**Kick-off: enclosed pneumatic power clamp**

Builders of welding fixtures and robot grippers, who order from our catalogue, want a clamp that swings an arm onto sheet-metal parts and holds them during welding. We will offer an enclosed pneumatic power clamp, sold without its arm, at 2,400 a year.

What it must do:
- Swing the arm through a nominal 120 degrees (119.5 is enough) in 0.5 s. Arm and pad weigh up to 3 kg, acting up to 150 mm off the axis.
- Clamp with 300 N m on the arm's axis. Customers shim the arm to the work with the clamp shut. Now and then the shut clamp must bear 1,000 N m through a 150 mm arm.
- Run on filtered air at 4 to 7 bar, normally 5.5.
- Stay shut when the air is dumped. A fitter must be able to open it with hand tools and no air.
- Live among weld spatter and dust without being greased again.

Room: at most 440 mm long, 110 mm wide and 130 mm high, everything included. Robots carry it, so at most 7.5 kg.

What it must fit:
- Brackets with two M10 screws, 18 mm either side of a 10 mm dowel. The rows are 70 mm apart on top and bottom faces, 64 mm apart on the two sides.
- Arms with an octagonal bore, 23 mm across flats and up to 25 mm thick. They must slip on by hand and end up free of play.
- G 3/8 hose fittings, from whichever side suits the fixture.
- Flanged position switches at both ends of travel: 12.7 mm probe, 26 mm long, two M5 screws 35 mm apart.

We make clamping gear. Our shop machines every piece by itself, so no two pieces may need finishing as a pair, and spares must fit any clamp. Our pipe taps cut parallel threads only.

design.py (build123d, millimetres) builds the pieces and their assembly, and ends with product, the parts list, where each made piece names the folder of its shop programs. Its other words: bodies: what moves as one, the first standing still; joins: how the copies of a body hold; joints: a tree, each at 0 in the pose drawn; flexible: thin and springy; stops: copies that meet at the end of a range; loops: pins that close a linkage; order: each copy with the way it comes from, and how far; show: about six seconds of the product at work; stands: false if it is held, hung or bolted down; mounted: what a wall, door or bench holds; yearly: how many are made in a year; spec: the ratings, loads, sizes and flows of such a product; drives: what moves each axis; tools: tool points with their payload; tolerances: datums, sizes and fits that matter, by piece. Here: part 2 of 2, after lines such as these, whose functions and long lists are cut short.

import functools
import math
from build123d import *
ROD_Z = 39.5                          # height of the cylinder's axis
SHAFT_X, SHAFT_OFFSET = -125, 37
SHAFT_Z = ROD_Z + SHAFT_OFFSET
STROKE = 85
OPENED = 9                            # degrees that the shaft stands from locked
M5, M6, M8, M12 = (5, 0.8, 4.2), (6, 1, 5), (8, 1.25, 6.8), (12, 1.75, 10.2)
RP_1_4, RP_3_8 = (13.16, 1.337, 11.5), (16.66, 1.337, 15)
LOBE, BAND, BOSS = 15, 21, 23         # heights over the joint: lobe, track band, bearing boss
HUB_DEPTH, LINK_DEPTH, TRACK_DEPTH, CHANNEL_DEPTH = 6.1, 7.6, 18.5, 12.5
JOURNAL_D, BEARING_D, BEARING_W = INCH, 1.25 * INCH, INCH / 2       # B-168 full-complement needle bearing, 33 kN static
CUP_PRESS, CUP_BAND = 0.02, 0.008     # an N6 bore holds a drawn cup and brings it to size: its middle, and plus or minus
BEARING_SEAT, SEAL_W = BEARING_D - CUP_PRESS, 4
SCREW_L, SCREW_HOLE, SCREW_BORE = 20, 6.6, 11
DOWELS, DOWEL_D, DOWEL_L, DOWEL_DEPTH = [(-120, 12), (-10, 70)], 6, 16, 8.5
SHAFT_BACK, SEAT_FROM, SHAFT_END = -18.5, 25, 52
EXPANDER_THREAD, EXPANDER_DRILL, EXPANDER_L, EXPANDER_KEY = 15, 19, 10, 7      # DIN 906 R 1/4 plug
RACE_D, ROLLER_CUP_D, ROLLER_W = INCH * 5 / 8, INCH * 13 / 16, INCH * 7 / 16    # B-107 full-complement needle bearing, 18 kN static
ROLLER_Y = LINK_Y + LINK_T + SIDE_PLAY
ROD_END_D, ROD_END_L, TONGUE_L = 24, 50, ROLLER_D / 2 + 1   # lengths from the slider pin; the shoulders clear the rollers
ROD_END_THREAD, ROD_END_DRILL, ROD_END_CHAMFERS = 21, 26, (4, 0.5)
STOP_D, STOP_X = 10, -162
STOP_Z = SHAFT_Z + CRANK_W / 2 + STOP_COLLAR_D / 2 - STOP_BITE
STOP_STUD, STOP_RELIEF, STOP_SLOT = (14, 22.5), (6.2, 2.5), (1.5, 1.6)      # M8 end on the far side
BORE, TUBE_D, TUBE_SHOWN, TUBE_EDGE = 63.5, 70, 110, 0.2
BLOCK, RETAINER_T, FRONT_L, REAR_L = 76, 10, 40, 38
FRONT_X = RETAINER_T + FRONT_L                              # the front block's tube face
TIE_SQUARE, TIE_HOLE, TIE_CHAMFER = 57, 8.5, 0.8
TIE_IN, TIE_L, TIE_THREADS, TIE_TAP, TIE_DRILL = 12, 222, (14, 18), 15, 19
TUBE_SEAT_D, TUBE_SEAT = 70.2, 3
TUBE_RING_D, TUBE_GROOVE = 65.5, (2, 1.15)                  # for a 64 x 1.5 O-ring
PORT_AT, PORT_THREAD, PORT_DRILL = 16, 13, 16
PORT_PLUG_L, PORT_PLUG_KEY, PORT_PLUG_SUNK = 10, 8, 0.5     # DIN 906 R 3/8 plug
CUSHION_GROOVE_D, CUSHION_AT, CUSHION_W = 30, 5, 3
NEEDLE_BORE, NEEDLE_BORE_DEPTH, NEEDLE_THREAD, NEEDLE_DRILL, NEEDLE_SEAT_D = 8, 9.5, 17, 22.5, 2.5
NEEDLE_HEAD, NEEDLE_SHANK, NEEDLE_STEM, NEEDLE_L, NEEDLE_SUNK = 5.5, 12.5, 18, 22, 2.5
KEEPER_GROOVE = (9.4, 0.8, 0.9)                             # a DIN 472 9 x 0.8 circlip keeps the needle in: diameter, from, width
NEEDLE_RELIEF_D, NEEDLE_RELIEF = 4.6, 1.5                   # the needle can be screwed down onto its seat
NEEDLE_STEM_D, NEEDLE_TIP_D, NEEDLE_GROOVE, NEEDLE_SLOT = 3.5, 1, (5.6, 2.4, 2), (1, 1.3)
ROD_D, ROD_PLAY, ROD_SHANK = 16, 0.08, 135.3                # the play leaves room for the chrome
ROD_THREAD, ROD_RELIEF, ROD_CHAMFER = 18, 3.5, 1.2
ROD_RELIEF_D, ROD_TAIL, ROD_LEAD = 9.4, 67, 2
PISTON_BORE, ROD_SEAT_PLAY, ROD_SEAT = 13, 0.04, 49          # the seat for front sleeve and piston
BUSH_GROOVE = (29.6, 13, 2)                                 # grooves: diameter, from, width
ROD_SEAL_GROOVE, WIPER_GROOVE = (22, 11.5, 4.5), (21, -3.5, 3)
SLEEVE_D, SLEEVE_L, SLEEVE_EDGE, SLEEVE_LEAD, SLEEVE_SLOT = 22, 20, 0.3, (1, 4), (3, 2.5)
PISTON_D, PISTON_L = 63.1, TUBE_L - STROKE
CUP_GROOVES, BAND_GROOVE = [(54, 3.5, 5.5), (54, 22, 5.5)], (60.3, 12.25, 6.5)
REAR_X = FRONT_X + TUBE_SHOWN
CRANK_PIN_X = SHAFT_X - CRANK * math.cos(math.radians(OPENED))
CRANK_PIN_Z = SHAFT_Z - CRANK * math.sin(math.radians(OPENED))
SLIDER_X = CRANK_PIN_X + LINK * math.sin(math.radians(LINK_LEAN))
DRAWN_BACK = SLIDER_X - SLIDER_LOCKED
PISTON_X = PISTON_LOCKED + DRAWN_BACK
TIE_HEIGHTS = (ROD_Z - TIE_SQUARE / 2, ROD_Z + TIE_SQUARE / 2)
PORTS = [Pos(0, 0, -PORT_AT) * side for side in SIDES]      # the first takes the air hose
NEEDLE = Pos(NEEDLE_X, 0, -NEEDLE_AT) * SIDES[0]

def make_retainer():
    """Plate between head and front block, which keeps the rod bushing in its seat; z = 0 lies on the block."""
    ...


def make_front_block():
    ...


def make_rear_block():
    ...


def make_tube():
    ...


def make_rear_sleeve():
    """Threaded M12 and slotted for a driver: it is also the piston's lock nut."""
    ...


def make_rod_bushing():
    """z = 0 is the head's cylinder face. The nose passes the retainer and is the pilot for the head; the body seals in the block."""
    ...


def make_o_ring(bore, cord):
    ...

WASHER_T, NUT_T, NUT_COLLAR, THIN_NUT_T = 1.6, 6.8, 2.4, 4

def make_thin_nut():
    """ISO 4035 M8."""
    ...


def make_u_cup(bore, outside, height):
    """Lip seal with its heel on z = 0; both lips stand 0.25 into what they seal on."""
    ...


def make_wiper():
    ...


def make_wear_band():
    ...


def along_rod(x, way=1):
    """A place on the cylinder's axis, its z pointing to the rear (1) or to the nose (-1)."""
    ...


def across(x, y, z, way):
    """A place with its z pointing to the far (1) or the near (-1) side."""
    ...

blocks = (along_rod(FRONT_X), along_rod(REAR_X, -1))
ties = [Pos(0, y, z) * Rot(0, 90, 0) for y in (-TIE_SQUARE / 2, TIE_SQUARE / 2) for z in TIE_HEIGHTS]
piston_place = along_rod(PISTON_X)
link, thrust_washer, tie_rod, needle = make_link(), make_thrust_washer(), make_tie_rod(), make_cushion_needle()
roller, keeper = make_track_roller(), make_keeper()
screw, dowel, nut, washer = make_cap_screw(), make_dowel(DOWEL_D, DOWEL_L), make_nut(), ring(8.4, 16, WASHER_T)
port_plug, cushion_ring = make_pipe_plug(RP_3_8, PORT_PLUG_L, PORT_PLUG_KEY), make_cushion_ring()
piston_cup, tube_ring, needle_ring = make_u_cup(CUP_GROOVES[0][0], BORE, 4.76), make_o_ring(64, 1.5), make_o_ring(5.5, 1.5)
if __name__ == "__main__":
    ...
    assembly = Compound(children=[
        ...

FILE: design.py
        piston_place * Pos(0, 0, BAND_GROOVE[1] + 0.05) * make_wear_band(),  # Wear band-1
        piston_place * Pos(0, 0, PISTON_L) * make_rear_sleeve(),  # Rear sleeve-1
        along_rod(RETAINER_T) * make_retainer(),  # Retainer-1
        blocks[0] * make_front_block(),  # Front block-1
        blocks[1] * make_rear_block(),  # Rear block-1
        along_rod(0) * make_rod_bushing(),  # Rod bushing-1
        along_rod(BUSH_GROOVE[1] + BUSH_GROOVE[2] / 2) * make_o_ring(29.5, 1.5),  # Bushing O-ring-1
        along_rod(ROD_SEAL_GROOVE[1]) * make_u_cup(ROD_D, ROD_SEAL_GROOVE[0], 4),  # Rod seal-1
        along_rod(WIPER_GROOVE[1]) * make_wiper(),  # Rod wiper-1
        along_rod(FRONT_X - TUBE_SEAT) * make_tube(),  # Tube-1
        *[block * Pos(0, 0, -TUBE_SEAT - TUBE_GROOVE[1] / 2) * tube_ring for block in blocks],  # Tube O-ring
        *[block * Pos(0, 0, -CUSHION_AT - CUSHION_W) * cushion_ring for block in blocks],  # Cushion ring
        *[block * NEEDLE * Pos(0, 0, -NEEDLE_SUNK) * needle for block in blocks],  # Cushion needle
        *[block * NEEDLE * Pos(0, 0, -NEEDLE_SUNK - NEEDLE_GROOVE[1] - NEEDLE_GROOVE[2] / 2) * needle_ring for block in blocks],  # Needle O-ring
        *[block * NEEDLE * Pos(0, 0, -KEEPER_GROOVE[1] - KEEPER_GROOVE[2] / 2) * keeper for block in blocks],  # Needle keeper
        *[block * port * Pos(0, 0, -PORT_PLUG_SUNK) * port_plug for block in blocks for port in PORTS[1:]],  # Port plug
        *[Pos(-TIE_IN, 0, 0) * tie * tie_rod for tie in ties],  # Tie rod
        *[Pos(REAR_X + REAR_L, 0, 0) * tie * washer for tie in ties],  # Washer
        *[Pos(REAR_X + REAR_L + WASHER_T, 0, 0) * tie * nut for tie in ties],  # Nut
        across(STOP_X, LOBE, STOP_Z, 1) * washer,  # Washer-5
        across(STOP_X, LOBE + WASHER_T, STOP_Z, 1) * make_thin_nut(),  # Stop nut-1
    ])


def thread(size, start, end, male=False):
    return {"male": male, "d": size[0], "pitch": size[1], "from": list(start), "to": list(end)}


def copies(name, *numbers):
    return [f"{name}-{n}" for n in numbers]


def put(names, way, travel, **more):
    return {"put": names if isinstance(names, list) else [names], "from": way, "travel": travel, **more}


def stretch(*names):
    """Seals that are stretched over a rim or folded into a groove."""
    return {"put": list(names), "in_place": "opened"}


def shaft_bore(y, size):
    """The band of a housing's bore on the shaft's axis."""
    return {"at": [SHAFT_X, y, SHAFT_Z], "size": size}


def down(place, start, end):
    """Two points down a hole."""
    return [tuple((place * Pos(0, 0, -depth)).position) for depth in (start, end)]


NEAR, FAR, NOSE, REAR, UP, DOWN = [0, -1, 0], [0, 1, 0], [-1, 0, 0], [1, 0, 0], [0, 0, 1], [0, 0, -1]
BLOCK_THREADS = [*[thread(RP_3_8, *down(port, 0, PORT_THREAD)) for port in PORTS], thread(M6, *down(NEEDLE, NEEDLE_BORE_DEPTH, NEEDLE_THREAD))]
BAR, MOST_BAR = 5.5, 7
PUSH = round(BAR / 10 * math.pi / 4 * BORE ** 2, -1)
SWING = 119.5                         # degrees that the stroke must give
AIR_BORE = 3                          # passes twice the 210 normal litres a minute that full speed takes
ARM_TORQUE = 10000                    # N mm to swing an arm with its pad
# The arm is shimmed with the toggle locked, so the torque is greatest at dead centre, where the piston has the most leverage.
CLAMP_TORQUE = 300                    # N m when locked; passing centre takes 900 to 1090 N of the 1270 that 4 bar gives
HOLD_TORQUE = 1000                    # N m that the locked clamp bears now and then; above what 7 bar can force through centre
SHAFT_BEARING = "full-complement drawn-cup needle bearing B-168, 25.4 x 31.75 x 12.7"
ROLLER_BEARING = "full-complement drawn-cup needle bearing B-107, 15.875 x 20.64 x 11.11"

product = {
    "name": "Enclosed pneumatic power clamp",
    "yearly": 2400,
    "pieces": {
        "Near housing": {"folder": "near_housing", "material": "steel C45", "finish": "blackened steel",
                         "threads": [thread(M8, (0, -TIE_SQUARE / 2, z), (-TIE_TAP, -TIE_SQUARE / 2, z)) for z in TIE_HEIGHTS]},
        "Far housing": {"folder": "far_housing", "material": "steel C45", "finish": "blackened steel",
                        "threads": [thread(M8, (0, TIE_SQUARE / 2, z), (-TIE_TAP, TIE_SQUARE / 2, z)) for z in TIE_HEIGHTS]},
        "Nose plug": {"folder": "nose_plug", "material": "rubber NBR", "finish": "black rubber"},
        "Crank shaft": {"folder": "crank_shaft", "material": "case-hardening steel 18CrNiMo7-6", "finish": "blackened steel"},
        "Link": {"folder": "link", "material": "alloy steel 42CrMo4", "finish": "steel"},
        "Crank pin": {"folder": "crank_pin", "material": "bearing steel 100Cr6", "finish": "steel"},
        "Slider pin": {"folder": "slider_pin", "material": "bearing steel 100Cr6", "finish": "steel"},
        "Stop pin": {"folder": "stop_pin", "material": "alloy steel 42CrMo4", "finish": "steel",
                     "threads": [thread(M8, (0, 0, STOP_STUD[1]), (0, 0, STOP_STUD[0] + STOP_RELIEF[1]), True)]},
        "Track roller": {"folder": "track_roller", "material": "bearing steel 100Cr6", "finish": "steel"},
        "Rod end": {"folder": "rod_end", "material": "alloy steel 42CrMo4", "finish": "steel",
                    "threads": [thread(M12, (0, 0, ROD_END_L), (0, 0, ROD_END_L - ROD_END_THREAD))]},
        "Thrust washer": {"folder": "thrust_washer", "material": "phosphor bronze", "finish": "bronze"},
        "Seal ring": {"folder": "seal_ring", "material": "phosphor bronze", "finish": "bronze"},
        "Retainer": {"folder": "retainer", "material": "aluminium 6061-T6", "finish": "aluminium"},
        "Front block": {"folder": "front_block", "material": "aluminium 6061-T6", "finish": "aluminium", "threads": BLOCK_THREADS},
        "Rear block": {"folder": "rear_block", "material": "aluminium 6061-T6", "finish": "aluminium", "threads": BLOCK_THREADS},
        "Tube": {"folder": "tube", "material": "aluminium 6061-T6", "finish": "black anodised"},
        "Tie rod": {"folder": "tie_rod", "material": "steel C45", "finish": "blackened steel",
                    "threads": [thread(M8, (0, 0, 0), (0, 0, TIE_THREADS[0]), True), thread(M8, (0, 0, TIE_L), (0, 0, TIE_L - TIE_THREADS[1]), True)]},
        "Piston": {"folder": "piston", "material": "aluminium 6061-T6", "finish": "aluminium"},
        "Piston rod": {"folder": "piston_rod", "material": "steel C45", "finish": "chrome",
                       "threads": [thread(M12, (0, 0, -ROD_THREAD), (0, 0, -ROD_RELIEF), True),
                                   thread(M12, (0, 0, ROD_SHANK + ROD_TAIL), (0, 0, ROD_SHANK + ROD_SEAT + ROD_RELIEF), True)]},
        "Front sleeve": {"folder": "front_sleeve", "material": "free-cutting steel 11SMnPb30", "finish": "zinc steel"},
        "Rear sleeve": {"folder": "rear_sleeve", "material": "free-cutting steel 11SMnPb30", "finish": "zinc steel",
                        "threads": [thread(M12, (0, 0, 0), (0, 0, SLEEVE_L))]},
        "Rod bushing": {"folder": "rod_bushing", "material": "phosphor bronze", "finish": "bronze"},
        "Cushion needle": {"folder": "cushion_needle", "material": "brass C360", "finish": "brass",
                           "threads": [thread(M6, (0, 0, -NEEDLE_SHANK), (0, 0, -NEEDLE_HEAD - NEEDLE_RELIEF), True)]},
        "Housing screw": {"bought": f"ISO4762 M6x{SCREW_L}", "finish": "blackened steel"},
        "Dowel": {"bought": f"ISO2338 {DOWEL_D}x{DOWEL_L}"},
        "Needle keeper": {"bought": "circlip for bores DIN 472 9 x 0.8", "material": "spring steel", "finish": "steel", "grams": 0.15, "flexible": True},
        "Stop nut": {"bought": "ISO4035 M8", "finish": "blackened steel"},
        "Nut": {"bought": "ISO7040 M8", "finish": "blackened steel"},
        "Washer": {"bought": "ISO7089 M8", "finish": "blackened steel"},
        "Bearing cup": {"bought": SHAFT_BEARING, "material": "bearing steel 100Cr6", "finish": "steel", "grams": 10},
        "Bearing needles": {"bought": SHAFT_BEARING, "material": "bearing steel 100Cr6", "finish": "steel", "grams": 13},
        "Roller cup": {"bought": ROLLER_BEARING, "material": "bearing steel 100Cr6", "finish": "steel", "grams": 4},
        "Roller needles": {"bought": ROLLER_BEARING, "material": "bearing steel 100Cr6", "finish": "steel", "grams": 5},
        "Crank bush": {"bought": "wrapped plain bush ISO 3547, 16 x 18 x 8, bronze-backed with a PTFE-fabric lining", "material": "phosphor bronze",
                       "finish": "bronze", "grams": 3},
        "End cap": {"bought": "sealing end cap 32 x 4, NBR over a steel insert", "material": "rubber NBR", "finish": "black rubber", "grams": 6},
        "Expander plug": {"bought": "socket taper pipe plug DIN 906 R 1/4, zinc-plated", "material": "steel C45", "finish": "zinc steel", "grams": 9,
                          "threads": [thread(RP_1_4, (0, 0, 0), (0, 0, -EXPANDER_L), True)]},
        "Port plug": {"bought": "socket taper pipe plug DIN 906 R 3/8 with thread sealant", "material": "steel C45", "finish": "blackened steel", "grams": 12,
                      "threads": [thread(RP_3_8, (0, 0, 0), (0, 0, -PORT_PLUG_L), True)]},
        "Piston seal": {"bought": "piston U-cup lip seal 63.5 x 54 x 4.76, NBR", "material": "rubber NBR", "finish": "black rubber", "grams": 5},
        "Wear band": {"bought": "split wear band 63.5 x 60.3 x 6.4, filled PTFE", "material": "PTFE", "finish": "brown plastic", "grams": 4.5, "flexible": True},
        "Rod seal": {"bought": "rod U-cup lip seal 16 x 22 x 4, polyurethane", "material": "TPU", "finish": "blue plastic", "grams": 1},
        "Rod wiper": {"bought": "snap-in rod wiper lip seal 16 x 21 x 3/4.5, polyurethane", "material": "TPU", "finish": "blue plastic", "grams": 0.5},
        "Cushion ring": {"bought": "floating cushion lip seal with return notches 22 x 30 x 3, NBR", "material": "rubber NBR", "finish": "black rubber", "grams": 1},
        "Shaft O-ring": {"bought": "ORING 25x2.65", "material": "rubber NBR"},
        "Piston O-ring": {"bought": "ORING 13x2", "material": "rubber NBR"},
        "Bushing O-ring": {"bought": "ORING 29.5x1.5", "material": "rubber NBR"},
        "Tube O-ring": {"bought": "ORING 64x1.5", "material": "rubber NBR"},
        "Needle O-ring": {"bought": "ORING 5.5x1.5", "material": "rubber NBR"},
    },
    "bodies": {
        "frame": ["Far housing-1"],
        "slider": ["Piston-1", "Piston rod-1", "Front sleeve-1", "Rear sleeve-1", "Piston O-ring-1", *copies("Piston seal", 1, 2), "Wear band-1",
                   "Rod end-1"],
        "links": [*copies("Link", 1, 2), "Crank pin-1", "Slider pin-1", *copies("Roller needles", 1, 2)],
        "shaft": ["Crank shaft-1", "Expander plug-1", "Crank bush-1", *copies("Bearing needles", 1, 2)],
        "near roller": ["Track roller-1", "Roller cup-1"],
        "far roller": ["Track roller-2", "Roller cup-2"],
    },
    # The halves close metal to metal: the greased head is never under pressure, and breathes there as the rod goes in and out.
    # Both ends of the piston rod, the housing screws, the stop nut and the tie rods' head ends take thread locker, which is not listed
    "joins": [
        ["Bearing cup-1", "Near housing-1", "press"], ["Bearing cup-2", "Far housing-1", "press"],
        ["Seal ring-1", "Near housing-1", "press"], ["End cap-1", "Far housing-1", "press"],
        ["Roller cup-1", "Track roller-1", "press"], ["Roller cup-2", "Track roller-2", "press"],
        ["Crank bush-1", "Crank shaft-1", "press"],
        *[[pin, link, "press"] for pin in ("Crank pin-1", "Slider pin-1") for link in copies("Link", 1, 2)],
        ["Nose plug-1", "Near housing-1", "snap"], ["Nose plug-1", "Far housing-1", "snap"],
        # The circlips, 9.8 across when free, spring out against the floors of their grooves.
        ["Needle keeper-1", "Front block-1", "clamp"], ["Needle keeper-2", "Rear block-1", "clamp"],
    ],
    "joints": [
        {"name": "piston", "type": "slide", "on": "frame", "moves": "slider", "at": [PISTON_X, 0, ROD_Z], "axis": NOSE,
         "range": [DRAWN_BACK - STROKE, DRAWN_BACK]},
        {"name": "links", "type": "hinge", "on": "slider", "moves": "links", "at": [SLIDER_X, 0, ROD_Z], "axis": FAR},
        {"name": "shaft", "type": "hinge", "on": "frame", "moves": "shaft", "at": [SHAFT_X, 0, SHAFT_Z], "axis": FAR},
        *[{"name": name, "type": "hinge", "on": "links", "moves": name, "at": [SLIDER_X, side * (ROLLER_Y + ROLLER_W / 2), ROD_Z], "axis": FAR}
          for name, side in (("near roller", -1), ("far roller", 1))],
    ],
    "loops": [{"between": ["links", "shaft"], "at": [CRANK_PIN_X, 0, CRANK_PIN_Z], "axis": FAR}],
    "stops": [{"joint": "piston", "at": DRAWN_BACK, "between": ["Piston-1", "Front block-1"]},
              {"joint": "piston", "at": DRAWN_BACK - STROKE, "between": ["Piston-1", "Rear block-1"]},
              {"joint": "shaft", "at": OPENED, "between": ["Crank shaft-1", "Stop pin-1"]}],
    # The only supply is air, 4 to 7 bar, from the fixture's four-way valve to the open port on the far side of each block:
    # the rear one closes the clamp, the front one opens it. The cell's stop button dumps it, and the toggle stays locked.
    # No switch is fitted, so the clamp has no cable or board.
    "drives": [{"joint": "piston", "by": ["Tube-1", "Piston-1"], "rated": PUSH, "peak": round(PUSH * MOST_BAR / BAR, -1), "speed": 170}],
    "tools": [{"on": "Crank shaft-1", "at": [SHAFT_X, -(SEAT_FROM + SHAFT_END) / 2, SHAFT_Z], "payload_kg": 3}],
    "order": [
        {"group": "piston", "steps": [
            {"put": ["Piston rod-1"]},
            put("Front sleeve-1", REAR, 75),
            put("Piston O-ring-1", REAR, 55),
            put("Piston-1", REAR, 55),
            put("Rear sleeve-1", REAR, 25),            # to 45 N m, the rod held by its flats
            stretch(*copies("Piston seal", 1, 2), "Wear band-1")]},
        {"group": "gland", "steps": [
            {"put": ["Rod bushing-1"]},
            stretch("Rod seal-1", "Rod wiper-1", "Bushing O-ring-1")]},
        *[{"group": f"needle {n}", "steps": [{"put": [f"Cushion needle-{n}"]}, stretch(f"Needle O-ring-{n}")]} for n in (1, 2)],
        {"group": "front end", "steps": [
            {"put": ["Front block-1"]},
            put("@gland", NOSE, 25),
            stretch("Cushion ring-1"),
            put("Tube O-ring-1", REAR, 10),
            put("@needle 1", FAR, 30),
            stretch("Needle keeper-1"),
            put("Port plug-1", UP, 15), put("Port plug-2", NEAR, 15), put("Port plug-3", DOWN, 15)]},
        {"group": "rear end", "steps": [
            {"put": ["Rear block-1"]},
            stretch("Cushion ring-2"),
            put("Tube O-ring-2", NOSE, 10),
            put("@needle 2", FAR, 30),
            stretch("Needle keeper-2"),
            put("Port plug-4", DOWN, 15), put("Port plug-5", NEAR, 15), put("Port plug-6", UP, 15)]},
        {"group": "shaft seal", "steps": [{"put": ["Seal ring-1"]}, stretch("Shaft O-ring-1")]},
        {"group": "near half", "steps": [
            {"put": ["Near housing-1"]},
            put(["Bearing cup-1", "Bearing needles-1"], NEAR, 20),
            put("@shaft seal", NEAR, 10)]},
        {"group": "crank", "steps": [{"put": ["Crank shaft-1"]}, put("Crank bush-1", FAR, 25)]},
        *[{"group": f"roller {n}", "steps": [{"put": [f"Track roller-{n}"]}, put([f"Roller cup-{n}", f"Roller needles-{n}"], NEAR, 15)]} for n in (1, 2)],
        # Built on the press, each part on a pin or journal; washers and rollers stick there in their grease.
        {"group": "toggle", "steps": [
            {"put": ["Link-2"]},
            put(["Crank pin-1", "Slider pin-1"], NEAR, 25),
            put(["@crank", "Rod end-1"], NEAR, 35),
            put("Link-1", NEAR, 55),
            put("Thrust washer-1", NEAR, 55), put("@roller 1", NEAR, 15),
            put("Thrust washer-2", FAR, 20), put("@roller 2", FAR, 15)]},
        {"put": ["Far housing-1"]},
        put(["Bearing cup-2", "Bearing needles-2"], NEAR, 25),
        put("End cap-1", FAR, 10),
        put(copies("Dowel", 1, 2), NEAR, 20),
        put("Stop pin-1", NEAR, 30),
        put("@toggle", NEAR, 40),                      # then tracks, pins and bearings are packed with 25 g of MoS2 grease, for life
        put("@near half", NEAR, 60),
        put(copies("Housing screw", 1, 2, 3, 4), NEAR, 35),
        # The cylinder is stacked on the tie rods of the closed head.
        put(copies("Tie rod", 1, 2, 3, 4), REAR, 20),
        put("Retainer-1", REAR, 215),
        put("@front end", REAR, 220),
        put("@piston", REAR, 165),                     # screwed by the rear sleeve's slot to 35 N m; drawn back, the rod end lies true in its channel
        put("Tube-1", REAR, 170),
        put("@rear end", REAR, 60),
        put(copies("Washer", 1, 2, 3, 4), REAR, 15),
        put(copies("Nut", 1, 2, 3, 4), REAR, 15),      # crosswise, to 10 N m
        put("Washer-5", FAR, 15),
        put("Stop nut-1", FAR, 15),                    # to 10 N m, once the stop is set
        put("Nose plug-1", NOSE, 20),
        put("Expander plug-1", NEAR, 15),
    ],
    "show": [{"move": {"piston": DRAWN_BACK}, "seconds": 0.8}, {"move": {"piston": DRAWN_BACK - STROKE}, "seconds": 2},
             {"move": {"piston": DRAWN_BACK}, "seconds": 2.2}, {"move": {"piston": 0}, "seconds": 1}],
    "stands": False,
    "mounted": ["Near housing-1", "Far housing-1"],
    "tolerances": {
        "Near housing": {"features": [shaft_bore(-HUB_DEPTH - BEARING_W / 2, [-CUP_BAND, CUP_BAND])]},
        "Far housing": {"features": [shaft_bore(HUB_DEPTH + BEARING_W / 2, [-CUP_BAND, CUP_BAND]), shaft_bore(BOSS - SEAL_W / 2, "H8")]},
    },
    "spec": {
        "grams": 6400,
        "mates": [["Front block-1", "G3/8"], ["Rear block-1", "G3/8"]],      # Rp 3/8, which takes G and R fittings
        "work": [{"drive": "piston", "by": "fluid", "out": "shaft", "travel": SWING, "newtons": ARM_TORQUE, "rated": PUSH}],
        "loads": [*[{"joint": "shaft", "newton_metres": torque} for torque in (CLAMP_TORQUE, HOLD_TORQUE)], {"in": "Tube-1", "bar": MOST_BAR}],
        "flows": [{"of": "air", "bar": MOST_BAR, "in": [FRONT_X - PORT_AT, BLOCK / 2 - 2, ROD_Z],
                   "out": [FRONT_X + 2, 0, ROD_Z + BORE / 3], "bore": AIR_BORE},
                  {"of": "air", "bar": MOST_BAR, "in": [REAR_X + PORT_AT, BLOCK / 2 - 2, ROD_Z],
                   "out": [REAR_X - 2, 0, ROD_Z + BORE / 3], "bore": AIR_BORE}],
    },
}
